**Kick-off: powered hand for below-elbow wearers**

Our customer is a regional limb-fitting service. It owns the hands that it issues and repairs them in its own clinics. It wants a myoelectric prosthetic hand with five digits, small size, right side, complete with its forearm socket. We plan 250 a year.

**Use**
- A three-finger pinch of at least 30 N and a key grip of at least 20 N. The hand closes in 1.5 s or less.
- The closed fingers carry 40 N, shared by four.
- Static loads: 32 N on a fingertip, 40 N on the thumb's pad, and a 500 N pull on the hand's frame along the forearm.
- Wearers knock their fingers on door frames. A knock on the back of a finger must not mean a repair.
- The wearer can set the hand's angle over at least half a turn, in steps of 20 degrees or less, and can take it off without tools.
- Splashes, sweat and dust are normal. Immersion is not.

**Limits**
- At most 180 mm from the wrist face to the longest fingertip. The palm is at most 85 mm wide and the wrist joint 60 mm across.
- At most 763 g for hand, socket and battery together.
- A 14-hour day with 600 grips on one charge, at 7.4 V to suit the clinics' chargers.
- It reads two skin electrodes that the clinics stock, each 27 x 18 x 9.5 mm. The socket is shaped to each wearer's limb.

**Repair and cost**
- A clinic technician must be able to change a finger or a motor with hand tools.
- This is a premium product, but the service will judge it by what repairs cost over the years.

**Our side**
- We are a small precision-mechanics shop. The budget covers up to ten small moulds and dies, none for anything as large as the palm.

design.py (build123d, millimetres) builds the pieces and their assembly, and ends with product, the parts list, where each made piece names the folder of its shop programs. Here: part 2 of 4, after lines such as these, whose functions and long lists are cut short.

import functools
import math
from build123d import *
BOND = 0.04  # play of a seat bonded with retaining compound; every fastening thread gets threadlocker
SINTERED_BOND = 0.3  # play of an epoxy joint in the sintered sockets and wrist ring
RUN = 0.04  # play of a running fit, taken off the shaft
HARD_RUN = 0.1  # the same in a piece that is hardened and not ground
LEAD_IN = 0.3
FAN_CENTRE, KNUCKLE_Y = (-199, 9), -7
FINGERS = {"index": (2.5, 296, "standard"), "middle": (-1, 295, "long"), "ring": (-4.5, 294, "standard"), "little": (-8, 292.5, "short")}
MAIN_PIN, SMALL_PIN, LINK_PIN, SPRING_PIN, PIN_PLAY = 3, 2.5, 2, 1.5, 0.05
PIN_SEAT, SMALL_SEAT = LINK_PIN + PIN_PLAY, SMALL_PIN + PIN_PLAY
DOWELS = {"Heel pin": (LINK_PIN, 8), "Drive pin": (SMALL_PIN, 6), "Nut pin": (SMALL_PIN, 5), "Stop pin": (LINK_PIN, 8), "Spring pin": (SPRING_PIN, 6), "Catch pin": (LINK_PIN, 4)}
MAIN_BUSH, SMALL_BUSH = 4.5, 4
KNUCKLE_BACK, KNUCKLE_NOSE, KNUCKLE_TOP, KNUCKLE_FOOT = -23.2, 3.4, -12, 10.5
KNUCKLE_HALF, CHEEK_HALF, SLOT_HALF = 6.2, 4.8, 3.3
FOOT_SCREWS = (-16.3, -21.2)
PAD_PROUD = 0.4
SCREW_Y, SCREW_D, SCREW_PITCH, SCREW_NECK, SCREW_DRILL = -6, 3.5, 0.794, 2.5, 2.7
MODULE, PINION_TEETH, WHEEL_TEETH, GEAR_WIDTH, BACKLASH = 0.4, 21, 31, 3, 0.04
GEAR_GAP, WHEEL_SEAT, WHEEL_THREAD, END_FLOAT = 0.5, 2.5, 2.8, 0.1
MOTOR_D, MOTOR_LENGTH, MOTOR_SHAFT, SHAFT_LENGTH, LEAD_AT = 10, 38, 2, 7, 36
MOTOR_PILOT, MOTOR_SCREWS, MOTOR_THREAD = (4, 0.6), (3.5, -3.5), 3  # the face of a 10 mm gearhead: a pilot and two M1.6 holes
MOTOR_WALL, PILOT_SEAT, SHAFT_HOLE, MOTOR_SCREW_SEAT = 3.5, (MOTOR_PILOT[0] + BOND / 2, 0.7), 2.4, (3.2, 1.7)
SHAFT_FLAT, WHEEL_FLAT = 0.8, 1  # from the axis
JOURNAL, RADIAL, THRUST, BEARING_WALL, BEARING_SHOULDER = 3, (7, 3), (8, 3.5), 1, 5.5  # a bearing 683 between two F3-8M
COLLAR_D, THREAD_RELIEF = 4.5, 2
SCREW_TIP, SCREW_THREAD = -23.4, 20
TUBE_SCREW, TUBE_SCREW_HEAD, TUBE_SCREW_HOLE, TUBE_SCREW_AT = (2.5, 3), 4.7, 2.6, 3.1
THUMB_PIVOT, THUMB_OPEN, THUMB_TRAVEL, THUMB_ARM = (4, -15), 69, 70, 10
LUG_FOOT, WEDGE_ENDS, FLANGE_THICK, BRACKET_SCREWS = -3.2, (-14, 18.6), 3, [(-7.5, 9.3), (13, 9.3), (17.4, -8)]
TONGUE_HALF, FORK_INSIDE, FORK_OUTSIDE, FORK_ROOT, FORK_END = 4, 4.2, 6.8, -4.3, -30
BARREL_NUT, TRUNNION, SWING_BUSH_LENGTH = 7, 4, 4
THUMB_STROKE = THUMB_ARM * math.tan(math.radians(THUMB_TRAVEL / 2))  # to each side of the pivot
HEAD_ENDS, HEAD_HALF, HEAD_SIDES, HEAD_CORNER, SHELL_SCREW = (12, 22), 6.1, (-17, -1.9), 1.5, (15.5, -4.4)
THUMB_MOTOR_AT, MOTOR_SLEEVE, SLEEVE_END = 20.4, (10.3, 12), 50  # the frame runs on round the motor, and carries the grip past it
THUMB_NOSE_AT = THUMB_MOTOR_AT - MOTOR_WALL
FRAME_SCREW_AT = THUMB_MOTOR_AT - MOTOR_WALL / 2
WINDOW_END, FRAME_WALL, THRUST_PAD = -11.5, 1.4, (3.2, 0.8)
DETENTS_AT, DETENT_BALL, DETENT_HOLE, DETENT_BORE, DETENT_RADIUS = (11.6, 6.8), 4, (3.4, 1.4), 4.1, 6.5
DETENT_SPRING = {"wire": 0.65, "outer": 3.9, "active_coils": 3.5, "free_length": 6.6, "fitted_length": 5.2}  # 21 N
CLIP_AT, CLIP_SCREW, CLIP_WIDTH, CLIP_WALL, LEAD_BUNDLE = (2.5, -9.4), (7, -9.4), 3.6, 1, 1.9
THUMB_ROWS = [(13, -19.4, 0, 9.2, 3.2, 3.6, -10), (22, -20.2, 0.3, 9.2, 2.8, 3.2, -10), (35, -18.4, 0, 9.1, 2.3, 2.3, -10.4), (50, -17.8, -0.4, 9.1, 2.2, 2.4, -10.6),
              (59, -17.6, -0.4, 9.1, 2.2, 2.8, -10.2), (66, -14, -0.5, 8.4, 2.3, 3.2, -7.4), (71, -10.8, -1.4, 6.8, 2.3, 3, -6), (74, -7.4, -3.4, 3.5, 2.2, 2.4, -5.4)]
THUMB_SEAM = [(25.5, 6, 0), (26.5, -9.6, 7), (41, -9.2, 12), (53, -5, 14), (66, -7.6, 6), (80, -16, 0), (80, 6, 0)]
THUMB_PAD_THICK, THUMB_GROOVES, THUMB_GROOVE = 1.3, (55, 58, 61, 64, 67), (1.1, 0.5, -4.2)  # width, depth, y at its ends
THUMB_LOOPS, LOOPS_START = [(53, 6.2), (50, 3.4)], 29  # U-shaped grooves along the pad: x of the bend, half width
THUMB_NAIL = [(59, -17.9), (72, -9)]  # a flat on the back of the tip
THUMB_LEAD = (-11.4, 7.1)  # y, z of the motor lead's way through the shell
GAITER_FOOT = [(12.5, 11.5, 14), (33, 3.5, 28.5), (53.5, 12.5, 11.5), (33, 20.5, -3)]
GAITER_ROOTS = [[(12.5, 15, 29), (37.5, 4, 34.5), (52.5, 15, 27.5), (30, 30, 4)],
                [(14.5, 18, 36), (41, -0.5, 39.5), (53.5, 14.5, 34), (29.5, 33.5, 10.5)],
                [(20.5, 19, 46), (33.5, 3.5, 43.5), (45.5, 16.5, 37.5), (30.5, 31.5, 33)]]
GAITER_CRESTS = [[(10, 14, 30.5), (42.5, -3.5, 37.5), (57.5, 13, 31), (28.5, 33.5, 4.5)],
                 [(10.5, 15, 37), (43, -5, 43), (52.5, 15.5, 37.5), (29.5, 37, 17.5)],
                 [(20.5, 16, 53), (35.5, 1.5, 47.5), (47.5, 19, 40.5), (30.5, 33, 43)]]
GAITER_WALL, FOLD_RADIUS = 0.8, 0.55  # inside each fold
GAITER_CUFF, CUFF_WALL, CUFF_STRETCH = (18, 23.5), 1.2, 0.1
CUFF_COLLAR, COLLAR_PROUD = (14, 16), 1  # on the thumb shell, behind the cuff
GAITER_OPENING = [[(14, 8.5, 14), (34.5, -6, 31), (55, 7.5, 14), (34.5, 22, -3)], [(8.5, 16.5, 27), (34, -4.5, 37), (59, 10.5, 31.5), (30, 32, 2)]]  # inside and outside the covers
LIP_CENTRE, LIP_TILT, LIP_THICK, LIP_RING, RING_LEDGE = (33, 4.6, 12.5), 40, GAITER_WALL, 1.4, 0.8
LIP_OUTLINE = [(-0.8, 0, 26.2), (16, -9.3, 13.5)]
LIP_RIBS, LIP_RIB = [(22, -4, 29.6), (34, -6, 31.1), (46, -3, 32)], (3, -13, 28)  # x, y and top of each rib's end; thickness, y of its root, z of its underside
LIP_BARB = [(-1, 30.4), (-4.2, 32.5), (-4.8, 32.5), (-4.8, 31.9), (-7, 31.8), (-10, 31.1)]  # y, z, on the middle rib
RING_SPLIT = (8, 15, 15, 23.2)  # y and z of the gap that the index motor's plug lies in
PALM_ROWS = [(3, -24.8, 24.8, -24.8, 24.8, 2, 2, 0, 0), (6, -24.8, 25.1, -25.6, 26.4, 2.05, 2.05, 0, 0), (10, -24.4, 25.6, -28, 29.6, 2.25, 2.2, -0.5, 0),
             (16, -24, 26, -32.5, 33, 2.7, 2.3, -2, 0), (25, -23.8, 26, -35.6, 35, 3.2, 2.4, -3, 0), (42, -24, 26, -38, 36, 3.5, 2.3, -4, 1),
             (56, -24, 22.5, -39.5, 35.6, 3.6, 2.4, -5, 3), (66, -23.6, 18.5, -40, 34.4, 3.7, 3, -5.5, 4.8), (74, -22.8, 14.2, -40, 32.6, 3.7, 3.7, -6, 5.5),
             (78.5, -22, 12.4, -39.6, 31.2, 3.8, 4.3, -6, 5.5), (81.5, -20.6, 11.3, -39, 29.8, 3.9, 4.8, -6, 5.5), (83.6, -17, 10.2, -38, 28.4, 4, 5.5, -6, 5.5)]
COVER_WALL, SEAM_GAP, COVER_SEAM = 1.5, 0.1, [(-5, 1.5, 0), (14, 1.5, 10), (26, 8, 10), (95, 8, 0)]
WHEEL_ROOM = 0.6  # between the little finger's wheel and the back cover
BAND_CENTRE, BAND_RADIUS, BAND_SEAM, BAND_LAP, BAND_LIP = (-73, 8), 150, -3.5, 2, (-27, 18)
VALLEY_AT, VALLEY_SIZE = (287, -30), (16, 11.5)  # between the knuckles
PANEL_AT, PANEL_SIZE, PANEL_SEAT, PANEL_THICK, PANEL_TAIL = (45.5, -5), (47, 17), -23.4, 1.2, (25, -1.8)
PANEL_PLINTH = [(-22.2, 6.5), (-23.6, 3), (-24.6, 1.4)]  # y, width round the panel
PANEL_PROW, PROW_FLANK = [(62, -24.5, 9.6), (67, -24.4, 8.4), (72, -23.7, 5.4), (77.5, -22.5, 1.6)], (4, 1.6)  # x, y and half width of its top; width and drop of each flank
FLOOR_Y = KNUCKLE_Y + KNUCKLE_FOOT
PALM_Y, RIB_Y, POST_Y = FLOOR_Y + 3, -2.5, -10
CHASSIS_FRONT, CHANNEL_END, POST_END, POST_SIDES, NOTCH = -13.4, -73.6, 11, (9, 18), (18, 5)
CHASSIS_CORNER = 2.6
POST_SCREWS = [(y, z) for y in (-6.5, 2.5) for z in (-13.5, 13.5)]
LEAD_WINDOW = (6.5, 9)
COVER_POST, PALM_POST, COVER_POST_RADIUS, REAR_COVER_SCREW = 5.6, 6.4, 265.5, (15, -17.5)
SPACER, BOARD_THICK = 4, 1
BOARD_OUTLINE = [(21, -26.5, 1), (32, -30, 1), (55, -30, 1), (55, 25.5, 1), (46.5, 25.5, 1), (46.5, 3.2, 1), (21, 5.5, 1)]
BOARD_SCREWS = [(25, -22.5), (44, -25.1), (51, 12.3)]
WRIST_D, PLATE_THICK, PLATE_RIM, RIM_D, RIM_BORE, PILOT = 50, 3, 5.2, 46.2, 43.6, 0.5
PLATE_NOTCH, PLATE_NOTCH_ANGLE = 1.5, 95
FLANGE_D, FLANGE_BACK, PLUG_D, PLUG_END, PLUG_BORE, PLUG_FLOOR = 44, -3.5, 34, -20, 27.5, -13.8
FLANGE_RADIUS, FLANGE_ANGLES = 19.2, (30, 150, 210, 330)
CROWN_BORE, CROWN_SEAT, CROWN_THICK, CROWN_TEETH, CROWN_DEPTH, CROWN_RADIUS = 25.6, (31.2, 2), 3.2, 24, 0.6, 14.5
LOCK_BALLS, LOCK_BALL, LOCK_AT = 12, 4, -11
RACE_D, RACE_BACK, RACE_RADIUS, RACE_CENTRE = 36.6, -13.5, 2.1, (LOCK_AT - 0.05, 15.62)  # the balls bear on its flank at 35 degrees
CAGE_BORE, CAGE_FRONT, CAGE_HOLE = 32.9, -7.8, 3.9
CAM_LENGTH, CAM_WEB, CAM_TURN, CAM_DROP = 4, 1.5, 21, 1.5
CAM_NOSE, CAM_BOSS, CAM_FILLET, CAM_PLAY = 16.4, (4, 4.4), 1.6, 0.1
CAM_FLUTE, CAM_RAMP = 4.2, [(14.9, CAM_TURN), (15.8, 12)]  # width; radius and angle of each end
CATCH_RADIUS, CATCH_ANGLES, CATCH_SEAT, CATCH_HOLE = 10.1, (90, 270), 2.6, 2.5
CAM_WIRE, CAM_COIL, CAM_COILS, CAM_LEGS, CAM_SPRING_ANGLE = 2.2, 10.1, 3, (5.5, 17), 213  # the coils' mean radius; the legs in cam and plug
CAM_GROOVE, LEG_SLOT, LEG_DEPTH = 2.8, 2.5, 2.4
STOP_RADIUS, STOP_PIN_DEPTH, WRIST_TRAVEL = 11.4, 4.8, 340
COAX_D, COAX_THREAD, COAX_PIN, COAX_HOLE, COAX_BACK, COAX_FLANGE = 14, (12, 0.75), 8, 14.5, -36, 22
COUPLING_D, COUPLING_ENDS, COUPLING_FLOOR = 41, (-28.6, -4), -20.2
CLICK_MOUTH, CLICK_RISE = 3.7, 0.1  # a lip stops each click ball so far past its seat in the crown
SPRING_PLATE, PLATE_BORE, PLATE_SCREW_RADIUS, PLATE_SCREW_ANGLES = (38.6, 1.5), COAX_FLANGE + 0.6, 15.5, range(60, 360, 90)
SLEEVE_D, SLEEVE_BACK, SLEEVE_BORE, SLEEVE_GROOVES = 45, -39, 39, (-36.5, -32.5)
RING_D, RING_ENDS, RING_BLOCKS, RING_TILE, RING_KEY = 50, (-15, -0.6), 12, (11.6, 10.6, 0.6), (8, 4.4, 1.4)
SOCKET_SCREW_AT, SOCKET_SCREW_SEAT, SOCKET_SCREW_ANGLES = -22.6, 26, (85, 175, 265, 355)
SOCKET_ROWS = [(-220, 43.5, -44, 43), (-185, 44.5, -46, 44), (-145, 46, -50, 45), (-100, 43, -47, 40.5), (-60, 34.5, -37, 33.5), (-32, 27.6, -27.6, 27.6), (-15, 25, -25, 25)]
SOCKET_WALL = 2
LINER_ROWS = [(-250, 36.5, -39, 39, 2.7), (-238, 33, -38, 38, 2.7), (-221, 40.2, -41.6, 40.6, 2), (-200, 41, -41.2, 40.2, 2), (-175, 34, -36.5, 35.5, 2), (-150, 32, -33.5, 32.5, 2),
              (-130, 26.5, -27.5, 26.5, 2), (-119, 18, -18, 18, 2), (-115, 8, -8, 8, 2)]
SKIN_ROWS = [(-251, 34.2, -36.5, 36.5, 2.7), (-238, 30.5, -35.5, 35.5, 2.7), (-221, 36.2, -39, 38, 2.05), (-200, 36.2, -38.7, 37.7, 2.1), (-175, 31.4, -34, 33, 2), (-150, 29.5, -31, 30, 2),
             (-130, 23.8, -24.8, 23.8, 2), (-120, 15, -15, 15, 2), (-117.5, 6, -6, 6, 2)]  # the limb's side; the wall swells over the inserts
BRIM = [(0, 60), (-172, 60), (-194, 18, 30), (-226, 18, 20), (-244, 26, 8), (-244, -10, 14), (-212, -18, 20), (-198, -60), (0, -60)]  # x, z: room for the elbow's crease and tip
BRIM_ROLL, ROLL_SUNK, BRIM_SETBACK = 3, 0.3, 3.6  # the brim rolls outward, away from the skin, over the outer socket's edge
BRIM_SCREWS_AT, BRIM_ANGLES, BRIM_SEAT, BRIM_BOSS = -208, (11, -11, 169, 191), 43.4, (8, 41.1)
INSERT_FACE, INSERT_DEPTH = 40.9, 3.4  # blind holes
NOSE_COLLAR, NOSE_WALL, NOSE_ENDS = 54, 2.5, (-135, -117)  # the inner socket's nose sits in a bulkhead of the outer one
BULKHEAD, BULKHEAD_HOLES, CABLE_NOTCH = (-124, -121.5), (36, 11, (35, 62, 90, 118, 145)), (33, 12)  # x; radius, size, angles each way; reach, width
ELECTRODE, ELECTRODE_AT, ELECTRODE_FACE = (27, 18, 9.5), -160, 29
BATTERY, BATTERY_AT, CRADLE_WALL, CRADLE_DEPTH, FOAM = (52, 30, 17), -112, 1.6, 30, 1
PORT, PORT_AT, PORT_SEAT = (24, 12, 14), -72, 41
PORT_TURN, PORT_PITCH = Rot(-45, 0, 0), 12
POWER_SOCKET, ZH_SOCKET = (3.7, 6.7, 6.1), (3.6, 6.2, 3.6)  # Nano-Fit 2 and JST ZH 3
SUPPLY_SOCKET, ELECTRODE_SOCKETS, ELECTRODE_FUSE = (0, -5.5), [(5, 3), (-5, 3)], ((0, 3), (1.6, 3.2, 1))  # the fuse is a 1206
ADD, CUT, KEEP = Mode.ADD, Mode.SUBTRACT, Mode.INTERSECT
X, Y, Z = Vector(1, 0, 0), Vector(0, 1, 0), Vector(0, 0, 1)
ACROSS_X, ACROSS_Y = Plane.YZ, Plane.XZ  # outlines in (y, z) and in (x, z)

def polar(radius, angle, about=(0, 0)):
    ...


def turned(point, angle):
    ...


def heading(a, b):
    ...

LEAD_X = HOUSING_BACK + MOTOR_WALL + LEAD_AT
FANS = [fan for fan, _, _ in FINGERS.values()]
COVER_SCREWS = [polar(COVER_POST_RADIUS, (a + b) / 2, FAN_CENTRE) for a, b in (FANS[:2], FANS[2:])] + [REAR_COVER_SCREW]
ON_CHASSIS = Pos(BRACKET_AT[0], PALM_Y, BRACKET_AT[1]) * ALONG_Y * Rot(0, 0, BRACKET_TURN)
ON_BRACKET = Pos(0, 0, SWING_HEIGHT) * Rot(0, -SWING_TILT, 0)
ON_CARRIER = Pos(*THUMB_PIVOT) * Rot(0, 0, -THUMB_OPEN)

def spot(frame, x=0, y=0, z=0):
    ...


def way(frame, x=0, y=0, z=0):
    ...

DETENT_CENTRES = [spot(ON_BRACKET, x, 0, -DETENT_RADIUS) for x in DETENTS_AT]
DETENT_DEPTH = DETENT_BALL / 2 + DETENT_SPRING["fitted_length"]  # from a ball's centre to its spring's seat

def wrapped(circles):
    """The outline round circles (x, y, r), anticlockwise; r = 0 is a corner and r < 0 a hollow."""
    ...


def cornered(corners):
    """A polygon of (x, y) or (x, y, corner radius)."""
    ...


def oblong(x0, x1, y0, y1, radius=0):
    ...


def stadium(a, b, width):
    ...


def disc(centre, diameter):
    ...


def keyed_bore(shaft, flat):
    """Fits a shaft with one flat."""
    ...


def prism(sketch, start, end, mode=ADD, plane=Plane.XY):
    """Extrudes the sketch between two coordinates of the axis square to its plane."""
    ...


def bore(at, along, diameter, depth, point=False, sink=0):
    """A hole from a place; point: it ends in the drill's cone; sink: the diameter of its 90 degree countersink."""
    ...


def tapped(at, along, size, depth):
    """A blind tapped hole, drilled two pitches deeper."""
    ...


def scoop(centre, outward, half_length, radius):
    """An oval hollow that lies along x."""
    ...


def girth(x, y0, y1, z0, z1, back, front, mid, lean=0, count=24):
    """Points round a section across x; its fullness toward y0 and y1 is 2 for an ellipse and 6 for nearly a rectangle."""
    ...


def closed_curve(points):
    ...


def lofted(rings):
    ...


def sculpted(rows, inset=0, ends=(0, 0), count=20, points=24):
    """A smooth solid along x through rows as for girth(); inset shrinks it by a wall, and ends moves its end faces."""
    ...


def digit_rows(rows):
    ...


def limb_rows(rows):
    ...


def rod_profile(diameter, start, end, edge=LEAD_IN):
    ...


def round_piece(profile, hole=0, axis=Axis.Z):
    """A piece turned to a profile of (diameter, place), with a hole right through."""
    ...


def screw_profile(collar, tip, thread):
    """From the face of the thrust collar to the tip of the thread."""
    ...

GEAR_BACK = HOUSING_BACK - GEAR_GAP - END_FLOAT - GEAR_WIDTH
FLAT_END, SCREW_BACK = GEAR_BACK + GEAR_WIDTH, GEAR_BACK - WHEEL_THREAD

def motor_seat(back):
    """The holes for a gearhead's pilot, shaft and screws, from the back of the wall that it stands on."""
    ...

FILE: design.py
def make_lead_clip():
    """Grips the thumb motor's lead on the carrier, between the thumb's two axes."""
    half, reach = LEAD_BUNDLE / 2, CLIP_SCREW[0] - CLIP_AT[0]
    arch, way_through = (wrapped([(-r, 0, 0), (r, 0, 0), (0, half, r)]) for r in (half + CLIP_WALL, half))
    with BuildPart() as part:
        prism(arch + oblong(0, reach + 2, 0, CLIP_WALL) - way_through, -CLIP_WIDTH / 2, CLIP_WIDTH / 2, plane=ACROSS_Y)
        bore((reach, 0, 0), Z, 1.8, CLIP_WALL)
    return part.part


def thumb_frame_side():
    tail = BARREL_NUT / 2 + FRAME_WALL
    return wrapped([(WINDOW_END + BARREL_NUT / 2, -THUMB_ARM, tail), (HEAD_ENDS[0], HEAD_SIDES[0], 0), (SLEEVE_END, HEAD_SIDES[0], 0), (SLEEVE_END, HEAD_SIDES[1], 0),
                    (HEAD_ENDS[0], HEAD_SIDES[1] + 4, -4), (0, 0, 3.8)])


def nut_window():
    half, corner = BARREL_NUT / 2, (BARREL_NUT - THRUST_PAD[0]) / 2
    return wrapped([*[(WINDOW_END + corner, side * (half - corner) - THUMB_ARM, corner) for side in (1, -1)], (THUMB_STROKE + 0.2, -THUMB_ARM, half)])


def head_outline():
    return oblong(*HEAD_SIDES, -HEAD_HALF, HEAD_HALF, HEAD_CORNER)


THUMB_BORES = [(COLLAR_D + 0.3, THUMB_STROKE), (THRUST[0] + 0.1, THUMB_NOSE_AT - THRUST[1] - 0.2), (MOTOR_SLEEVE[0], THUMB_NOSE_AT)]  # diameter, x of the floor
FRAME_SCREWS = [(Vector(FRAME_SCREW_AT, y, 0), inward) for y, inward in zip(HEAD_SIDES, (Y, -Y))]


def make_thumb_frame():
    with BuildPart() as part:
        prism(thumb_frame_side() & oblong(-20, HEAD_ENDS[0], -20, 8), -TONGUE_HALF, TONGUE_HALF)
        prism(head_outline(), *HEAD_ENDS, plane=ACROSS_X)
        prism(disc((-THUMB_ARM, 0), MOTOR_SLEEVE[1]), HEAD_ENDS[1], SLEEVE_END, plane=ACROSS_X)
        prism(nut_window() + disc((0, 0), MAIN_BUSH), -HEAD_HALF, HEAD_HALF, CUT)
        for diameter, floor in THUMB_BORES:
            bore((SLEEVE_END, -THUMB_ARM, 0), -X, diameter, SLEEVE_END - floor)
        bore((WINDOW_END, -THUMB_ARM, 0), -X, PIN_SEAT, 2 * FRAME_WALL)
        for at, inward in FRAME_SCREWS:
            bore(at, inward, 2.2, 4, sink=4.5)
        tapped((*SHELL_SCREW, -HEAD_HALF), Z, 1.6, 3.5)
    return part.part


MOTOR_FLANGE = rod_profile(MOTOR_SLEEVE[0] - 0.06, 0, MOTOR_WALL, 0.2)


def flange_notches():
    first, second = (stadium((0, z), (0, 2 * z), MOTOR_SCREW_SEAT[0]) for z in MOTOR_SCREWS)
    return first + second


def make_motor_flange():
    """Screwed to the gearhead's face. Two screws through the thumb frame clock it, and it backs the thrust bearing."""
    with BuildPart() as part:
        add(round_piece(MOTOR_FLANGE, axis=Axis.X))
        motor_seat(Vector())
        prism(flange_notches(), 0, MOTOR_SCREW_SEAT[1], CUT, ACROSS_X)
        bore((MOTOR_WALL / 2, -MOTOR_D, 0), Y, 2, 2 * MOTOR_D)
    return part.part


THRUST_PAD_PROFILE = [*rod_profile(LINK_PIN, 0.1 - FRAME_WALL, 0, 0.2)[:2], (LINK_PIN, 0), (THRUST_PAD[0], 0), THRUST_PAD]


def make_thrust_pad():
    return round_piece(THRUST_PAD_PROFILE)


THUMB_NUT_END = [(BARREL_NUT - 2 * RUN, TONGUE_HALF), (TRUNNION - HARD_RUN, TONGUE_HALF), (TRUNNION - HARD_RUN, FORK_OUTSIDE - 0.5), (TRUNNION - 0.6, FORK_OUTSIDE - 0.2)]
THUMB_NUT = [(d, -at) for d, at in reversed(THUMB_NUT_END)] + THUMB_NUT_END


def make_thumb_nut():
    with BuildPart() as part:
        add(round_piece(THUMB_NUT))
        bore((-BARREL_NUT / 2, 0, 0), X, SCREW_D, BARREL_NUT)
    return part.part


SHAFT_SOCKET = SHAFT_LENGTH - MOTOR_WALL + 0.2
THUMB_SCREW = [(JOURNAL, 0.8), (JOURNAL, THRUST[1]), *screw_profile(THRUST[1], THUMB_NOSE_AT - WINDOW_END - THRUST_PAD[1] - 2 * END_FLOAT, SCREW_THREAD)]


def make_thumb_lead_screw():
    """Floats on the motor's shaft: the thrust bearing takes the grip, and the bronze pad at its tip the push of opening."""
    with BuildPart() as part:
        add(round_piece(THUMB_SCREW))
        prism(keyed_bore(MOTOR_SHAFT, SHAFT_FLAT), 0, SHAFT_SOCKET, CUT)
        bore((0, 0, 0), Z, 2 * SHAFT_FLAT, SHAFT_SOCKET + 1, point=True)
    return part.part


@functools.cache
def thumb_skin(inset=0):
    rows = THUMB_ROWS if inset <= 0 else THUMB_ROWS[:-1]
    return sculpted(digit_rows(rows), inset, (0, max(-inset, 0)))


def thumb_girth(x, more):
    _, y0, y1, half, *fullness = THUMB_ROWS[1]
    return girth(x, y0 - more, y1 + more, -half - more, half + more, *fullness)


def thumb_pad_room():
    with BuildPart() as part:
        prism(cornered(THUMB_SEAM), -14, 14)
        add(thumb_skin(THUMB_PAD_THICK), mode=CUT)
    return part.part


def thumb_pad_form():
    width, depth, reach = THUMB_GROOVE
    with BuildPart() as grooves:
        for x in THUMB_GROOVES:
            prism(oblong(x, x + width, reach, 3), -12, 12)
        for bend, half in THUMB_LOOPS:
            outer, inner = (oblong(0, bend - less, less - half, half - less, 0.8 * half - less) for less in (0, width))
            prism((outer - inner) & oblong(LOOPS_START, bend + 1, -12, 12), reach, 3, plane=ACROSS_Y)
        add(thumb_skin(depth - PAD_PROUD), mode=CUT)
    with BuildPart() as part:
        add(thumb_skin(-PAD_PROUD))
        add(grooves.part, mode=CUT)
    return part.part


def make_thumb_shell():
    motor_end = THUMB_MOTOR_AT + MOTOR_LENGTH + 0.6
    with BuildPart() as part:
        add(thumb_skin())
        add(lofted([thumb_girth(x, COLLAR_PROUD) for x in CUFF_COLLAR]))
        add(thumb_pad_room(), mode=CUT)
        prism(cornered([*THUMB_NAIL, (THUMB_NAIL[1][0], THUMB_NAIL[0][1])]), -12, 12, CUT)
        prism(oblong(HEAD_SIDES[0] - 0.1, HEAD_SIDES[1] + 0.1, -HEAD_HALF, HEAD_HALF + 0.2, HEAD_CORNER), *HEAD_ENDS, CUT, ACROSS_X)
        lead_way = oblong(THUMB_LEAD[0] - 1.6, THUMB_LEAD[0] + 1.4, 3, THUMB_LEAD[1] + 1.1, 1.3)
        prism(disc((-THUMB_ARM, 0), MOTOR_SLEEVE[1] + 0.2), HEAD_ENDS[1], SLEEVE_END + 0.5, CUT, ACROSS_X)
        prism(disc((-THUMB_ARM, 0), MOTOR_D + 1) + lead_way, HEAD_ENDS[0], motor_end, CUT, ACROSS_X)
        bore((*SHELL_SCREW, -HEAD_HALF), -Z, 1.8, 5)
        bore((*SHELL_SCREW, -HEAD_HALF - 1.2), -Z, 3.4, 5)
    return part.part


def make_thumb_pad():
    with BuildPart() as part:
        add(thumb_pad_form())
        add(thumb_pad_room(), mode=KEEP)
    return part.part


def hoop(sides, inset=0, count=24):
    wrist, back, finger, palm = (Vector(p) for p in sides)
    points = [((finger + wrist) * c * c + (palm + back) * s * s + (finger - wrist) * c + (palm - back) * s) / 2 for c, s in (polar(1, 360 * k / count) for k in range(count))]
    return [p + ((wrist + back + finger + palm) / 4 - p).normalized() * inset for p in points]


def cuff_hoop(x, more):
    return [spot(ON_CHASSIS * ON_BRACKET * ON_CARRIER, *p) for p in thumb_girth(x, more)]


def gaiter_lines(inset):
    """The guide points of the boot's skin along each of its meridians, from the foot round every hoop to the cuff."""
    root, crest = -FOLD_RADIUS - inset, FOLD_RADIUS + GAITER_WALL - inset
    folds = [fold for inner, outer in zip(GAITER_ROOTS, GAITER_CRESTS) for fold in ((hoop(inner), root), (hoop(outer), crest))]
    hoops = [(hoop(GAITER_FOOT), -inset), *folds, (cuff_hoop(GAITER_CUFF[0], FOLD_RADIUS + GAITER_WALL - CUFF_STRETCH), root), (cuff_hoop(GAITER_CUFF[1], GAITER_WALL - CUFF_STRETCH), -inset)]
    lines = [[p] for p in hoop(GAITER_FOOT, inset)]
    for (before, r0), (ring, r), (after, r1) in zip(hoops, hoops[1:], hoops[2:]):
        for k, line in enumerate(lines):
            section = Plane(ring[k], z_dir=ring[k - 1] - ring[(k + 1) % len(ring)])
            p, q = (tuple(section.to_local_coords(other[k]))[:2] for other in (before, after))
            start = heading(p, (0, 0)) - math.degrees(math.acos((r0 - r) / math.hypot(*p)))
            end = heading((0, 0), q) - math.degrees(math.acos((r - r1) / math.hypot(*q)))
            least = -90 if r > 0 else -270
            line += [section.from_local_coords(polar(r, start + ((end - start - least) % 360 + least) * i / 4)) for i in range(5)]
    for x in (GAITER_CUFF[0] + 1, sum(GAITER_CUFF) / 2, GAITER_CUFF[1] + inset / 2):
        for line, p in zip(lines, cuff_hoop(x, (0 if inset else CUFF_WALL) - CUFF_STRETCH)):
            line.append(p)
    return lines


@functools.cache
def gaiter_form(inset=0):
    """The boot as a solid, from inside the palm to its cuff round the thumb."""
    seams = [Wire([Edge.make_bspline(line, [0] * 3 + list(range(len(line) - 2)) + [len(line) - 3] * 3, 3)]) for line in gaiter_lines(inset)]
    skin = Shell.make_loft(seams + seams[:1]).face()
    return Solid(Shell([skin, *(Face(Wire([rim])) for rim in skin.edges() if rim.is_closed)])).fix()


def gaiter_opening(inset=0):
    rings = [hoop(sides, inset) for sides in GAITER_OPENING] + [cuff_hoop(GAITER_CUFF[1], CUFF_WALL)]
    return Solid.make_loft([closed_curve(ring) for ring in rings], ruled=True)


def lip_bounds(more=0, length=30):
    plane = Plane(LIP_CENTRE, x_dir=X, z_dir=(0, *polar(1, LIP_TILT)))
    with BuildPart() as part:
        extrude(plane * wrapped([(x, y, radius + more) for x, y, radius in LIP_OUTLINE]), amount=length, dir=plane.z_dir)
    return part.part


def gaiter_outside():
    with BuildPart() as part:
        add(lip_bounds())
        add(palm_skin(COVER_WALL), mode=KEEP)
        add(gaiter_form())
    return part.part


def make_gaiter():
    with BuildPart() as part:
        add(gaiter_outside())
        add(palm_skin(COVER_WALL + LIP_THICK), mode=CUT)
        add(gaiter_form(GAITER_WALL), mode=CUT)
    return part.part


def ring_split():
    with BuildPart() as part:
        prism(oblong(*RING_SPLIT), LIP_CENTRE[0], 2 * LIP_CENTRE[0], plane=ACROSS_X)
    return part.part


def make_gaiter_ring():
    """Keeps the lip wider than the opening. It snaps into three ribs of the back cover, and the palm cover shuts it in."""
    with BuildPart() as part:
        add(lip_bounds())
        add(palm_skin(COVER_WALL + LIP_THICK), mode=KEEP)
        add(palm_skin(COVER_WALL + LIP_THICK + LIP_RING), mode=CUT)
        add(gaiter_opening(RING_LEDGE), mode=CUT)
        add(ring_split(), mode=CUT)
    return part.part


# ---------------------------------------------------------------- palm

def on_finger(name, along, across=0):
    """(x, z) in the hand of a place in a finger's frame."""
    fan, reach, _ = FINGERS[name]
    return polar(across, fan + 90, polar(reach + along, fan, FAN_CENTRE))


def chassis_outline():
    front = [(*on_finger("little", CHASSIS_FRONT, -3.6), 3), *[on_finger(name, CHASSIS_FRONT, -3) for name in ("ring", "middle")], (*on_finger("index", CHASSIS_FRONT, 3.6), 3)]
    return cornered([(PLATE_THICK, -POST_SIDES[1]), (POST_END - 3, -POST_SIDES[1], 4), (*on_finger("little", -68, -4.5), 4), *front,
                     (*on_finger("index", -70, 5), 4), (POST_END, POST_SIDES[1], 4), (PLATE_THICK, POST_SIDES[1]),
                     (PLATE_THICK, NOTCH[1]), (NOTCH[0], NOTCH[1], 4), (NOTCH[0], -NOTCH[1] - 2, 4), (PLATE_THICK, -NOTCH[1] - 2)])


def finger_bed(name):
    """The channel that locates a finger's knuckle and drive housing; the outer two are open to the side."""
    half = KNUCKLE_HALF + 0.05
    low, high = -half - 8 * (name == "little"), half + 8 * (name == "index")
    return cornered([(*on_finger(name, CHANNEL_END, low), CHASSIS_CORNER), on_finger(name, -6, low), on_finger(name, -6, high), (*on_finger(name, CHANNEL_END, high), CHASSIS_CORNER)])


def lead_window(name):
    along, across = (v / 2 for v in LEAD_WINDOW)
    return cornered([(*on_finger(name, LEAD_X - 1.5 + a * along, b * across), CHASSIS_CORNER) for a, b in ((-1, -1), (1, -1), (1, 1), (-1, 1))])


def chassis_posts():
    return oblong(PLATE_THICK, POST_END, *POST_SIDES) + oblong(PLATE_THICK, POST_END, -POST_SIDES[1], -POST_SIDES[0])


FINGER_SCREWS = [on_finger(name, x) for name in FINGERS for x in FOOT_SCREWS]
CHASSIS_TAPS = BOARD_SCREWS + [(p.X, p.Z) for p in (spot(ON_CHASSIS, *at) for at in BRACKET_SCREWS)]
SPRING_SEATS = [spot(ON_CHASSIS, centre.X, 0, centre.Z - DETENT_DEPTH) for centre in DETENT_CENTRES]
POST_THREAD = POST_END - PLATE_THICK + 1


def make_chassis():
    with BuildPart() as part:
        prism(chassis_outline(), RIB_Y, PALM_Y, plane=ACROSS_Y)
        prism(chassis_posts(), POST_Y, RIB_Y, plane=ACROSS_Y)
        for name in FINGERS:
            prism(finger_bed(name), RIB_Y, FLOOR_Y, CUT, ACROSS_Y)
            prism(lead_window(name), FLOOR_Y, PALM_Y, CUT, ACROSS_Y)
        for x, z in FINGER_SCREWS:
            bore((x, PALM_Y, z), -Y, 2.2, PALM_Y - FLOOR_Y, sink=4.5)
        for holes, diameter in ((COVER_SCREWS, 2.2), (CHASSIS_TAPS, 2)):
            for x, z in holes:
                bore((x, PALM_Y, z), -Y, diameter, PALM_Y - RIB_Y)
        for seat in SPRING_SEATS:
            bore(seat, Y, DETENT_BORE, PALM_Y - seat.Y)
        for y, z in POST_SCREWS:
            tapped((PLATE_THICK, y, z), X, 3, POST_THREAD)
    return part.part


def make_main_board():
    with BuildPart() as part:
        prism(cornered([(x, -z, r) for x, z, r in BOARD_OUTLINE]), 0, BOARD_THICK)
        for x, z in BOARD_SCREWS:
            bore((x, -z, 0), Z, 2.2, BOARD_THICK)
    return part.part


@functools.cache
def palm_skin(inset=0):
    return sculpted(PALM_ROWS, inset, (-0.5, -1) if inset > 0 else (0, 0), count=30, points=32)


def panel_outline(more=0):
    reach = (PANEL_SIZE[0] - PANEL_SIZE[1]) / 2
    return stadium((PANEL_AT[0] - reach, PANEL_AT[1]), (PANEL_AT[0] + reach, PANEL_AT[1]), PANEL_SIZE[1] + 2 * more)


def cover_room():
    """The inside of the covers, less their screw posts and the floor under the switch panel."""
    with BuildPart() as part:
        add(palm_skin(COVER_WALL))
        prism(panel_outline(1.8), -30, PANEL_SEAT + COVER_WALL, CUT, ACROSS_Y)
        for at in COVER_SCREWS:
            prism(disc(at, COVER_POST), -30, RIB_Y, CUT, ACROSS_Y)
            prism(disc(at, PALM_POST), PALM_Y + 2, 30, CUT, ACROSS_Y)
    return part.part


@functools.cache
def palm_shell():
    with BuildPart() as part:
        add(palm_skin())
        add(cover_room(), mode=CUT)
        prism(behind_band(), -30, 30, KEEP, ACROSS_Y)
        add(gaiter_opening(), mode=CUT)
    return part.part


def behind_band(more=0):
    return disc(BAND_CENTRE, 2 * (BAND_RADIUS + more))


def palm_side():
    """All that lies beyond the covers' seam, which steps toward the palm under the gaiter."""
    (start, level, _), end = COVER_SEAM[0], COVER_SEAM[-1][0]
    with BuildPart() as part:
        prism(cornered([*COVER_SEAM, (end, 40), (start, 40)]), 0, 50)
        prism(oblong(start, end, level, 40), -50, 0)
    return part.part


def lip_ribs():
    """Each has a seat with a lead-in for the gaiter's ring, and the middle one a barb that the soft lip lets it ride over."""
    (thick, root, under), middle = LIP_RIB, LIP_RIBS[1][0]
    with BuildPart() as part:
        for x, end, _ in LIP_RIBS:
            prism(oblong(root, end - 2, under, 40), x - thick / 2, x + thick / 2, plane=ACROSS_X)
        add(lip_bounds(0.2), mode=CUT)
        for x, end, top in LIP_RIBS:
            prism(cornered([(root, under), (end, under), (end, top - 1), (end - 2, top), (root, top)]), x - thick / 2, x + thick / 2, plane=ACROSS_X)
        prism(cornered([(LIP_BARB[-1][0], under), (LIP_BARB[0][0], under), *LIP_BARB]), middle - thick / 2, middle + thick / 2, plane=ACROSS_X)
        add(palm_skin(COVER_WALL / 2), mode=KEEP)
    return part.part


def panel_plinth():
    """The back swells to a flat rim round the switch panel, and two creases run together from it to the knuckles."""
    z, (wide, drop) = PANEL_AT[1], PROW_FLANK
    with BuildPart() as part:
        loft([Pos(0, y, 0) * (ACROSS_Y * panel_outline(more)) for y, more in PANEL_PLINTH])
        loft([ACROSS_X.offset(x) * cornered([(y, z - half), (y + drop, z - half - wide), (y + drop, z + half + wide), (y, z + half)]) for x, y, half in PANEL_PROW])
        prism(behind_band(), -30, 30, KEEP, ACROSS_Y)
        add(palm_skin(COVER_WALL / 2), mode=CUT)
    return part.part


def make_back_cover():
    with BuildPart() as part:
        add(palm_shell())
        add([lip_ribs(), panel_plinth()])
        add(Pos(0, -SEAM_GAP, 0) * palm_side(), mode=CUT)
        prism(panel_outline(0.4), -30, PANEL_SEAT, CUT, ACROSS_Y)
        prism(oblong(PANEL_TAIL[0] - 2, PANEL_TAIL[0] + 2, PANEL_TAIL[1] - 3.2, PANEL_TAIL[1] + 3.2, 0.8), PANEL_SEAT, PANEL_SEAT + 3, CUT, ACROSS_Y)
        for x, z in COVER_SCREWS:
            bore((x, RIB_Y, z), -Y, 3, 5.5)  # for a heat-set insert
        back, front = (Vector(x, KNUCKLE_Y + SCREW_Y, z) for x, z in (on_finger("little", GEAR_BACK - WHEEL_ROOM), on_finger("little", FLAT_END + WHEEL_ROOM)))
        bore(back, front - back, MODULE * (WHEEL_TEETH + 2) + 2 * WHEEL_ROOM, (front - back).length)  # relief for the wheel's teeth
    return part.part


def make_palm_cover():
    with BuildPart() as part:
        add(palm_shell())
        add(palm_side(), mode=KEEP)
        for x, z in COVER_SCREWS:
            prism(disc((x, z), PALM_POST), PALM_Y, PALM_Y + 2, plane=ACROSS_Y)
            bore((x, PALM_Y, z), Y, 2.4, 3)
            bore((x, PALM_Y + 2, z), Y, 4.2, 25)
    return part.part


@functools.cache
def knuckle_band():
    """The glossy surround of the knuckles, with a lip that lies under the covers."""
    valleys = [(x, VALLEY_AT[1], z) for x, z in (polar(VALLEY_AT[0], (a + b) / 2, FAN_CENTRE) for a, b in zip(FANS, FANS[1:]))]
    with BuildPart() as room:
        add(palm_skin(COVER_WALL))
        prism(behind_band(BAND_LAP) & oblong(60, 100, *BAND_LIP), -30, 30, CUT, ACROSS_Y)
        for at in valleys:
            scoop(at, -Y, *(size + 1.2 for size in VALLEY_SIZE))
    with BuildPart() as lip:
        add(palm_skin(COVER_WALL + SEAM_GAP))
        prism((behind_band(1) - behind_band(-BAND_LAP)) & oblong(60, 100, BAND_LIP[0] + 1, BAND_LIP[1] - 1), -30, 30, KEEP, ACROSS_Y)
    with BuildPart() as throat:
        add(palm_skin(COVER_WALL + 1))
        prism(behind_band(BAND_LAP + 0.5), -30, 30, KEEP, ACROSS_Y)
    with BuildPart() as part:
        add(palm_skin())
        prism(behind_band(), -30, 30, CUT, ACROSS_Y)
        for at in valleys:
            scoop(at, -Y, *VALLEY_SIZE)
        add(room.part, mode=CUT)
        add(lip.part)
        add(throat.part, mode=CUT)
        half = KNUCKLE_HALF + 0.2
        window = wrapped([(KNUCKLE_TOP + KNUCKLE_HALF, 0, half), (KNUCKLE_FOOT + 0.2, -half, 0), (KNUCKLE_FOOT + 0.2, half, 0)])
        for name, (fan, _, _) in FINGERS.items():
            x, z = on_finger(name, KNUCKLE_BACK)
            frame = Pos(x, KNUCKLE_Y, z) * Rot(0, -fan, 0)
            extrude(frame * (ACROSS_X * window), amount=-KNUCKLE_BACK, dir=way(frame, 1), mode=CUT)
    return part.part


def make_back_surround():
    with BuildPart() as part:
        add(knuckle_band())
        prism(oblong(60, 100, -50, 50), BAND_SEAM, 30, CUT, ACROSS_Y)
    return part.part


def make_palm_surround():
    with BuildPart() as part:
        add(knuckle_band())
        prism(oblong(60, 100, -50, 50), -30, BAND_SEAM + SEAM_GAP, CUT, ACROSS_Y)
    return part.part


# ---------------------------------------------------------------- wrist

PLATE_OUTSIDE = [(WRIST_D - 0.8, 0), (WRIST_D, 0.4), (WRIST_D, PLATE_THICK), (RIM_D, PLATE_THICK), (RIM_D, PLATE_RIM - LEAD_IN), (RIM_D - 2 * LEAD_IN, PLATE_RIM)]
FLANGE_SCREWS = [polar(FLANGE_RADIUS, angle) for angle in FLANGE_ANGLES]


def plate_notch():
    return stadium(*(polar(WRIST_D / 2 + out, PLATE_NOTCH_ANGLE) for out in (0.4, 2)), PLATE_NOTCH)

def make_wrist_plate():
    with BuildPart() as part:
        add(round_piece(PLATE_OUTSIDE, COAX_THREAD[0], Axis.X))
        bore((0, 0, 0), X, FLANGE_D, PILOT)
        bore((PLATE_RIM, 0, 0), -X, RIM_BORE, PLATE_RIM - PLATE_THICK)
        for y, z in POST_SCREWS:
            bore((PILOT, y, z), X, 3.4, PLATE_THICK, sink=6.7)
        for y, z in FLANGE_SCREWS:
            bore((PILOT, y, z), X, 2.7, PLATE_THICK)
        prism(plate_notch(), 0, PLATE_THICK, CUT, ACROSS_X)
    return part.part


CROWN_BACK = PLUG_END + CROWN_THICK
PLUG_RIM = CROWN_BACK - CROWN_SEAT[1]
CROWN = rod_profile(CROWN_SEAT[0] - 2 * BOND, PLUG_END, CROWN_BACK, 0.2)
CAGE = [*rod_profile(PLUG_D - 0.1, PLUG_RIM, 0, 0.15)[:2], (PLUG_D - 0.1, CAGE_FRONT)]
PLUG_OUTSIDE = [*rod_profile(CAGE_BORE - BOND, PLUG_RIM, 0)[:2], (CAGE_BORE - BOND, CAGE_FRONT), (PLUG_D - 0.1, CAGE_FRONT), (PLUG_D - 0.1, FLANGE_BACK),
                (FLANGE_D - 0.1, FLANGE_BACK), (FLANGE_D - 0.1, PILOT - 0.2), (FLANGE_D - 0.5, PILOT)]
LOCK_ANGLES = [360 * k / LOCK_BALLS for k in range(LOCK_BALLS)]
CROWN_AXIS = PLUG_END + CROWN_DEPTH - DETENT_BALL / 2


def radially(x, radius, angle):
    """A place at that radius from the wrist's axis, and the way toward the axis."""
    out = Vector(0, *polar(1, angle))
    return X * x + out * radius, -out


def cam_boss(turn=0, more=0):
    """The cam's nose and the boss for its stop pin; with turn and more, the opening that they swing in."""
    half, nose = CAM_BOSS[0] / 2, CAM_NOSE / 2
    x, y = math.sqrt((nose + CAM_FILLET + 0.1) ** 2 - (half + CAM_FILLET) ** 2), half + CAM_FILLET
    ends = [(*polar(STOP_RADIUS, -angle), half + more) for angle in ((turn, turn / 2, 0) if turn else (0,))]
    return wrapped([(0, 0, nose + more), (*turned((x, -y), -turn), more - CAM_FILLET), *ends, (x, y, more - CAM_FILLET)])


def leg_slot(length):
    """For a straight leg of the cam spring."""
    return stadium(*(turned((CAM_COIL, along), CAM_SPRING_ANGLE) for along in (0, length)), LEG_SLOT)


CATCHES = [polar(CATCH_RADIUS, angle) for angle in CATCH_ANGLES]


def make_wrist_plug():
    """Carries the ring of balls and the toothed crown."""
    with BuildPart() as part:
        add(round_piece(PLUG_OUTSIDE, COAX_HOLE, Axis.X))
        bore((PILOT, 0, 0), -X, PLUG_BORE, PILOT - PLUG_FLOOR)
        bore((PLUG_RIM, 0, 0), X, *CROWN_SEAT)
        for angle in LOCK_ANGLES:
            bore(*radially(LOCK_AT, PLUG_D / 2, angle), LOCK_BALL + 0.1, 4)
        prism(cam_boss(CAM_TURN, CAM_PLAY), PLUG_END, PLUG_FLOOR, CUT, ACROSS_X)
        prism(leg_slot(CAM_LEGS[1]), PILOT - LEG_DEPTH, PILOT, CUT, ACROSS_X)
        for y, z in CATCHES:
            bore((PLUG_FLOOR, y, z), -X, PIN_SEAT, CATCH_SEAT)
        for y, z in FLANGE_SCREWS:
            bore((PILOT, y, z), -X, 2.5, PILOT - FLANGE_BACK)
    return part.part


def make_ball_cage():
    """Its holes are smaller than the lock balls, and keep them in a loose hand."""
    with BuildPart() as part:
        add(round_piece(CAGE, CAGE_BORE, Axis.X))
        for angle in LOCK_ANGLES:
            bore(*radially(LOCK_AT, PLUG_D / 2, angle), CAGE_HOLE, 2)
    return part.part


def make_wrist_crown():
    """Hardened; the coupling's sprung balls drop into its grooves every 15 degrees."""
    with BuildPart() as part:
        add(round_piece(CROWN, CROWN_BORE, Axis.X))
        for k in range(CROWN_TEETH):
            bore(*radially(CROWN_AXIS, PLUG_D / 2, 360 * k / CROWN_TEETH), DETENT_BALL, 6)
    return part.part


CAM_OUTSIDE = [(PLUG_BORE - 0.1, 0), *rod_profile(PLUG_BORE - 0.1, 0, CAM_LENGTH)[2:]]
CAM_AT = PLUG_FLOOR + CAM_DROP
NOSE_LENGTH = CAM_AT - COUPLING_FLOOR
CAM_PIN_DEPTH = PLUG_END + DOWELS["Stop pin"][1] - CAM_AT + CAM_BOSS[1]
CAM_PITCH = (PILOT - CAM_AT - CAM_WEB - CAM_WIRE) / CAM_COILS


def cam_flutes():
    first, *others = (stadium(*(polar(radius, angle + turn) for radius, turn in CAM_RAMP), CAM_FLUTE) for angle in LOCK_ANGLES)
    return first + others


def spring_seat():
    return disc((0, 0), 2 * CAM_COIL + CAM_GROOVE) + leg_slot(-CAM_LEGS[0])


def spring_arbor():
    return disc((0, 0), 2 * CAM_COIL - CAM_GROOVE)


def make_lock_cam():
    """Its lands hold the lock balls out. Past the upper end of the wrist's travel the stop pin turns it against its spring, and its flutes free the hand.
    As the hand leaves, it drops over the two catch pins. When the hand is pushed home, the coupling's floor lifts it off them by its nose, and the spring locks it."""
    with BuildPart() as part:
        add(round_piece(CAM_OUTSIDE, axis=Axis.X))
        prism(cam_boss(), -CAM_BOSS[1], 0, plane=ACROSS_X)
        add(round_piece([*rod_profile(CAM_NOSE, -NOSE_LENGTH, 0, 0.2)[:2], (CAM_NOSE, -CAM_BOSS[1])], axis=Axis.X))
        bore((CAM_LENGTH, 0, 0), -X, COAX_HOLE, CAM_LENGTH + NOSE_LENGTH)
        prism(cam_flutes(), 0, CAM_LENGTH, CUT, ACROSS_X)
        prism(spring_seat() - spring_arbor(), CAM_WEB, CAM_LENGTH, CUT, ACROSS_X)
        bore((-CAM_BOSS[1], STOP_RADIUS, 0), X, PIN_SEAT, CAM_PIN_DEPTH, point=True)
        for at in CATCHES:
            bore((0, *turned(at, CAM_TURN)), X, CATCH_HOLE, CAM_WEB)
    return part.part


def make_cam_spring():
    """An open-wound torsion spring: it turns the cam to the locked position, and presses it toward the socket."""
    with BuildPart() as part:
        with BuildLine() as path:
            coils = Helix(CAM_PITCH, CAM_COILS * CAM_PITCH, CAM_COIL, center=(0, 0, CAM_WIRE / 2))
        with BuildSketch(Plane(coils @ 0, z_dir=Y)):
            Circle(CAM_WIRE / 2)
        sweep(path=path.line, is_frenet=True)
        for end, length in ((0, -CAM_LEGS[0]), (1, CAM_LEGS[1])):
            extrude(part.faces().filter_by(Plane.XZ).sort_by_distance(coils @ end)[0], amount=length, dir=Y)
    return part.part


COUPLING_OUTSIDE = rod_profile(COUPLING_D - 0.06, *COUPLING_ENDS, 0.5)
CLICK_LIP = CROWN_AXIS + CLICK_RISE + math.sqrt(DETENT_BALL ** 2 - CLICK_MOUTH ** 2) / 2
CLICK_DEPTH = CLICK_LIP - 0.3 * (DETENT_BORE - CLICK_MOUTH) - COUPLING_ENDS[0]
PLATE_SCREWS = [polar(PLATE_SCREW_RADIUS, angle) for angle in PLATE_SCREW_ANGLES]
CLICKS = [polar(CROWN_RADIUS, angle) for angle in (30, 120, 210, 300)]


def make_wrist_coupling():
    with BuildPart() as part:
        add(round_piece(COUPLING_OUTSIDE, COAX_THREAD[0], Axis.X))
        bore((COUPLING_ENDS[1], 0, 0), -X, PLUG_D, COUPLING_ENDS[1] - COUPLING_FLOOR)
        bore((COUPLING_ENDS[1], 0, 0), -X, RACE_D, COUPLING_ENDS[1] - RACE_BACK, sink=RACE_D + 2 * LEAD_IN)
        for y, z in CLICKS:  # balls and springs go in from the back
            bore((COUPLING_ENDS[0], y, z), X, DETENT_BORE, CLICK_DEPTH, point=True)
            bore((COUPLING_FLOOR, y, z), -X, CLICK_MOUTH, 1)
        for y, z in PLATE_SCREWS:
            tapped((COUPLING_ENDS[0], y, z), X, 2, 5.4)
        bore((COUPLING_FLOOR, -STOP_RADIUS, 0), -X, PIN_SEAT, STOP_PIN_DEPTH, point=True)
        for angle in SOCKET_SCREW_ANGLES:
            tapped(*radially(SOCKET_SCREW_AT, COUPLING_D / 2, angle), 2.5, 5.5)
    return part.part


RACE_OUTSIDE = rod_profile(RACE_D - 2 * BOND, RACE_BACK, COUPLING_ENDS[1], 0.2)


def make_ball_race():
    """Hardened and ground, and bonded into the coupling; the lock balls run in its groove."""
    with BuildPart() as part:
        add(round_piece(RACE_OUTSIDE, axis=Axis.X))
        bore((COUPLING_ENDS[1], 0, 0), -X, PLUG_D, COUPLING_ENDS[1] - RACE_BACK, sink=PLUG_D + 1)
        revolve(disc(RACE_CENTRE, 2 * RACE_RADIUS), Axis.X, mode=CUT)
    return part.part


def make_spring_plate():
    """Shuts the click springs into the coupling."""
    with BuildPart() as part:
        prism(disc((0, 0), SPRING_PLATE[0]) - disc((0, 0), PLATE_BORE), 0, SPRING_PLATE[1])
        for at in PLATE_SCREWS:
            bore((*at, 0), Z, 2.4, SPRING_PLATE[1])
    return part.part


SLEEVE_OUTSIDE = rod_profile(SLEEVE_D - 0.1, SLEEVE_BACK, COUPLING_ENDS[1], 0.5)
SLEEVE_GROOVE, SLEEVE_SEAT = (SLEEVE_D - 2, 2), SLEEVE_OUTSIDE[1][0] + SINTERED_BOND


def make_lamination_ring():
    with BuildPart() as part:
        add(round_piece(SLEEVE_OUTSIDE, SLEEVE_BORE, Axis.X))
        bore((COUPLING_ENDS[1], 0, 0), -X, COUPLING_D, COUPLING_ENDS[1] - COUPLING_ENDS[0], sink=COUPLING_D + 1)
        for x in SLEEVE_GROOVES:  # key the resin
            prism(disc((0, 0), WRIST_D) - disc((0, 0), SLEEVE_GROOVE[0]), x, x + SLEEVE_GROOVE[1], CUT, ACROSS_X)
        for angle in SOCKET_SCREW_ANGLES:
            bore(*radially(SOCKET_SCREW_AT, SLEEVE_D / 2, angle), 2.7, 3)
    return part.part


def ring_block(length, width, height, corner):
    with BuildPart() as part:
        middle = sum(RING_ENDS) / 2
        prism(oblong(middle - length / 2, middle + length / 2, -width / 2, width / 2, corner), SLEEVE_D / 2 + 0.5, RING_D)
        prism(disc((0, 0), RING_D + 2 * height), *RING_ENDS, KEEP, ACROSS_X)
        fillet(part.faces().sort_by(Axis.Z)[-1].edges(), 0.35)
    return part.part


def make_wrist_ring():
    blocks = [ring_block(*RING_TILE, 1.5), ring_block(*RING_KEY, 1.8)]
    with BuildPart() as part:
        add(round_piece(rod_profile(RING_D, *RING_ENDS, 0.6), SLEEVE_SEAT, Axis.X))
        for block in blocks:
            add([block.rotate(Axis.X, 360 * (k + 0.5) / RING_BLOCKS) for k in range(RING_BLOCKS)])
    return part.part


# ---------------------------------------------------------------- socket

def trim_brim(setback=0):
    outline = cornered(BRIM)
    prism(Face(outline.wire().offset_2d(-setback)) if setback else outline, -60, 60, KEEP, ACROSS_Y)


def bulkhead_outline():
    (radius, size, angles), (reach, width) = BULKHEAD_HOLES, CABLE_NOTCH
    holes = [disc(polar(radius, side * angle), size) for angle in angles for side in (1, -1)]
    return disc((0, 0), 110) - disc((0, 0), NOSE_COLLAR + SINTERED_BOND) - stadium((-reach, 0), (reach, 0), width) - holes


def port_outline(more=0):
    return oblong(PORT_AT - PORT[0] / 2 - more, PORT_AT + PORT[0] / 2 + more, -PORT[1] / 2 - more, PORT[1] / 2 + more, 3 + more)


def make_outer_socket():
    with BuildPart() as room:
        add(sculpted(limb_rows(SOCKET_ROWS), SOCKET_WALL, (-1, 0)))
        prism(disc((0, 0), 100), SLEEVE_BACK, 0, CUT, ACROSS_X)
        prism(bulkhead_outline(), *BULKHEAD, CUT, ACROSS_X)
    with BuildPart() as part:
        add(sculpted(limb_rows(SOCKET_ROWS)))
        add(room.part, mode=CUT)
        bore((RING_ENDS[0], 0, 0), -X, SLEEVE_SEAT, RING_ENDS[0] - SLEEVE_BACK + 1)
        trim_brim(BRIM_SETBACK)
        for more, start, end, mode in ((4, PORT_SEAT - 9, PORT_SEAT, ADD), (2.3, PORT_SEAT, 50, CUT), (SINTERED_BOND / 2, 20, 50, CUT)):  # the charge port's seat
            add(PORT_TURN * prism(port_outline(more), start, end, Mode.PRIVATE, ACROSS_Y), mode=mode)
        for angle in SOCKET_SCREW_ANGLES:
            at, inward = radially(SOCKET_SCREW_AT, SOCKET_SCREW_SEAT, angle)
            bore(at, inward, 2.8, 5)
            bore(at, -inward, 5.2, 3)
        for angle in BRIM_ANGLES:
            at, inward = radially(BRIM_SCREWS_AT, BRIM_SEAT, angle)
            extrude(Plane(at, z_dir=inward) * disc((0, 0), BRIM_BOSS[0]), amount=BRIM_SEAT - BRIM_BOSS[1])
            bore(at, inward, 3.4, 5)
            bore(at, -inward, 6.2, 3)
    return part.part


def electrode_outline(more=0):
    return oblong(-ELECTRODE[0] / 2 - more, ELECTRODE[0] / 2 + more, -ELECTRODE[1] / 2 - more, ELECTRODE[1] / 2 + more, 3)


def battery_outline(more=0):
    return oblong(-BATTERY[2] / 2 - more, BATTERY[2] / 2 + more, -BATTERY[1] / 2 - more, BATTERY[1] / 2 + more, 3 + more)


def brim_roll(limb, count=100):
    """A round rim along the trim line, which stands a little proud of the skin."""
    with BuildPart() as trimmed:
        add(limb)
        trim_brim()
    skin = trimmed.faces().sort_by(SortBy.AREA)[-1]
    line = Wire(skin.edges().filter_by(lambda edge: edge.bounding_box().max.X < ELECTRODE_AT))
    sections = []
    for place in ((k + 0.5) / count for k in range(count)):
        out = skin.normal_at(line @ place)
        sections.append(Plane(line @ place + out * (BRIM_ROLL - ROLL_SUNK), x_dir=out, z_dir=line % place))
    strands = [closed_curve([section.from_local_coords(polar(BRIM_ROLL, angle)) for section in sections]) for angle in range(90, 450, 30)]
    return Solid(Shell.make_loft(strands + strands[:1])).fix()


def make_inner_socket():
    limb = sculpted(limb_rows(SKIN_ROWS), count=30)
    with BuildPart() as part:
        add(sculpted(limb_rows(LINER_ROWS), count=30))
        add(round_piece(rod_profile(NOSE_COLLAR, *NOSE_ENDS, 1), NOSE_COLLAR - 2 * NOSE_WALL, Axis.X))
        prism(battery_outline(FOAM + CRADLE_WALL), BATTERY_AT - 10, BATTERY_AT + CRADLE_DEPTH, plane=ACROSS_X)
        prism(battery_outline(FOAM), BATTERY_AT - FOAM, BATTERY_AT + CRADLE_DEPTH, CUT, ACROSS_X)
        add(limb, mode=CUT)
        trim_brim()
        add(brim_roll(limb))
        prism(Pos(ELECTRODE_AT, 0) * electrode_outline(SINTERED_BOND / 2), -50, 50, CUT, ACROSS_Y)
        for angle in BRIM_ANGLES:
            bore(*radially(BRIM_SCREWS_AT, BRIM_SEAT, angle), 4, BRIM_SEAT - INSERT_FACE + INSERT_DEPTH)
    return part.part


# ---------------------------------------------------------------- bought parts

def driven_screw(head, size, length, key, depth, lobed=False):
    """A screw from its head's profile, with a hexagon or a six-lobe socket."""
    top = head[-1][1]
    with BuildPart() as part:
        add(round_piece([(0.76 * size, -length), (size, 0.12 * size - length), *head]))
        with BuildSketch(Plane.XY.offset(top)):
            if lobed:
                Circle(key / 2)
                with PolarLocations(0.55 * key, 6):
                    Circle(0.19 * key, mode=CUT)
            else:
                RegularPolygon(key / 2, 6, major_radius=False)
        extrude(amount=-depth, mode=CUT)
    return part.part


def make_cap_screw(size, length):  # ISO 4762
    head, key = {1.6: (3, 1.5), 2: (3.8, 1.5), 2.5: (4.5, 2)}[size]
    return driven_screw([(size, 0), (head, 0), (head, 0.9 * size), (head - 0.3, size)], size, length, key, 0.55 * size)


def make_sunk_screw(size, length):  # ISO 10642
    return driven_screw([(size, -0.62 * size), (2.24 * size, 0)], size, length, {2: 1.3, 3: 2}[size], 0.44 * size)


def make_button_screw(size, length):  # ISO 7380
    head, high = 1.9 * size, 0.55 * size
    dome = [(head, 0.15 * high), (0.9 * head, 0.45 * high), (0.72 * head, 0.78 * high), (0.48 * head, high)]
    return driven_screw([(size, 0), (head, 0), *dome], size, length, size - 1, 0.7 * high)


def make_wafer_screw(size, length, head):
    diameter, thick = head
    return driven_screw([(size, 0), (diameter, 0), (diameter, thick / 2), (diameter - 0.8, thick)], size, length, {1.6: 1.5, 2: 1.75}[size], thick - 0.1, lobed=True)  # T5, T6


def make_tube_screw():  # ISO 14581
    size, length = TUBE_SCREW
    return driven_screw([(size, (size - TUBE_SCREW_HEAD) / 2), (TUBE_SCREW_HEAD, 0)], size, length, 2.4, 0.75, lobed=True)  # T8


def make_set_screw(size, length):  # ISO 4026
    return driven_screw([(size, 0)], size, length, 0.9, 1.2)


def make_wheel_nut():  # ISO 4032 M2.5
    with BuildPart() as part:
        with BuildSketch():
            RegularPolygon(2.5, 6, major_radius=False)
        extrude(amount=2)
        add(round_piece([(5, 0), (6, 0.4), (6, 1.6), (5, 2)], WHEEL_SEAT), mode=KEEP)
    return part.part


def make_dowel(diameter, length):  # ISO 8734
    return round_piece(rod_profile(diameter, 0, length, diameter / 10))


def make_sleeve(inside, outside, start, end):
    return round_piece([(outside, start), (outside, end)], inside)


def make_ball(diameter):
    with BuildPart() as part:
        Sphere(diameter / 2)
    return part.part


def coil_spring(sizes):
    return make_sleeve(sizes["outer"] - 2 * sizes["wire"], sizes["outer"], 0, sizes["fitted_length"])


def make_detent_spring():
    return coil_spring(DETENT_SPRING)


def make_gearmotor():
    """The gearhead's face at z = 0, then gearhead, motor and encoder."""
    joints = [(d, at + step) for at in (11, 34) for d, step in ((MOTOR_D, -0.2), (MOTOR_D - 0.4, 0), (MOTOR_D, 0.2))]
    with BuildPart() as part:
        add(round_piece([(MOTOR_PILOT[0], -MOTOR_PILOT[1]), (MOTOR_PILOT[0], 0), (MOTOR_D, 0), *joints, (MOTOR_D, MOTOR_LENGTH)]))
        bore((0, 0, -MOTOR_PILOT[1]), Z, MOTOR_SHAFT + RUN, 6 + MOTOR_PILOT[1])
        for x in MOTOR_SCREWS:
            bore((x, 0, 0), Z, 1.6, MOTOR_THREAD)
    return part.part


def make_motor_shaft(length):
    with BuildPart() as part:
        add(round_piece(rod_profile(MOTOR_SHAFT, -length, 6, 0.15)))
        prism(oblong(SHAFT_FLAT, 2, -2, 2), -length, -MOTOR_WALL - 0.4, CUT)
    return part.part


def make_coaxial_socket():
    with BuildPart() as part:
        add(round_piece([(COAX_D, PLUG_END + 1), (COAX_D, PILOT), (COAX_THREAD[0], PILOT), (COAX_THREAD[0], PLATE_THICK)], axis=Axis.X))
        bore((PLUG_END + 1, 0, 0), X, COAX_PIN + RUN, 16, sink=COAX_PIN + 1)
    return part.part


def socket_mouth(at, size):
    return oblong(at[0] - size[0] / 2, at[0] + size[0] / 2, at[1] - size[1] / 2, at[1] + size[1] / 2)


def make_coaxial_plug():
    rings = [(d, at + step) for at in (-16, -13, -10, -7) for d, step in ((COAX_PIN, -0.3), (COAX_PIN - 0.6, 0), (COAX_PIN, 0.3))]
    with BuildPart() as part:
        add(round_piece([(COAX_FLANGE, COAX_BACK), (COAX_FLANGE, COUPLING_ENDS[0]), (COAX_THREAD[0], COUPLING_ENDS[0]), (COAX_THREAD[0], COUPLING_FLOOR), (COAX_PIN, COUPLING_FLOOR),
                         *rings, (COAX_PIN, -4.5), (COAX_PIN - 1, -4)], axis=Axis.X))
        for at, size in zip([SUPPLY_SOCKET, *ELECTRODE_SOCKETS], (POWER_SOCKET, ZH_SOCKET, ZH_SOCKET)):
            prism(socket_mouth(at, size), COAX_BACK, COAX_BACK + size[2], CUT, ACROSS_X)
        prism(socket_mouth(*ELECTRODE_FUSE), COAX_BACK - ELECTRODE_FUSE[1][2], COAX_BACK, plane=ACROSS_X)
    return part.part
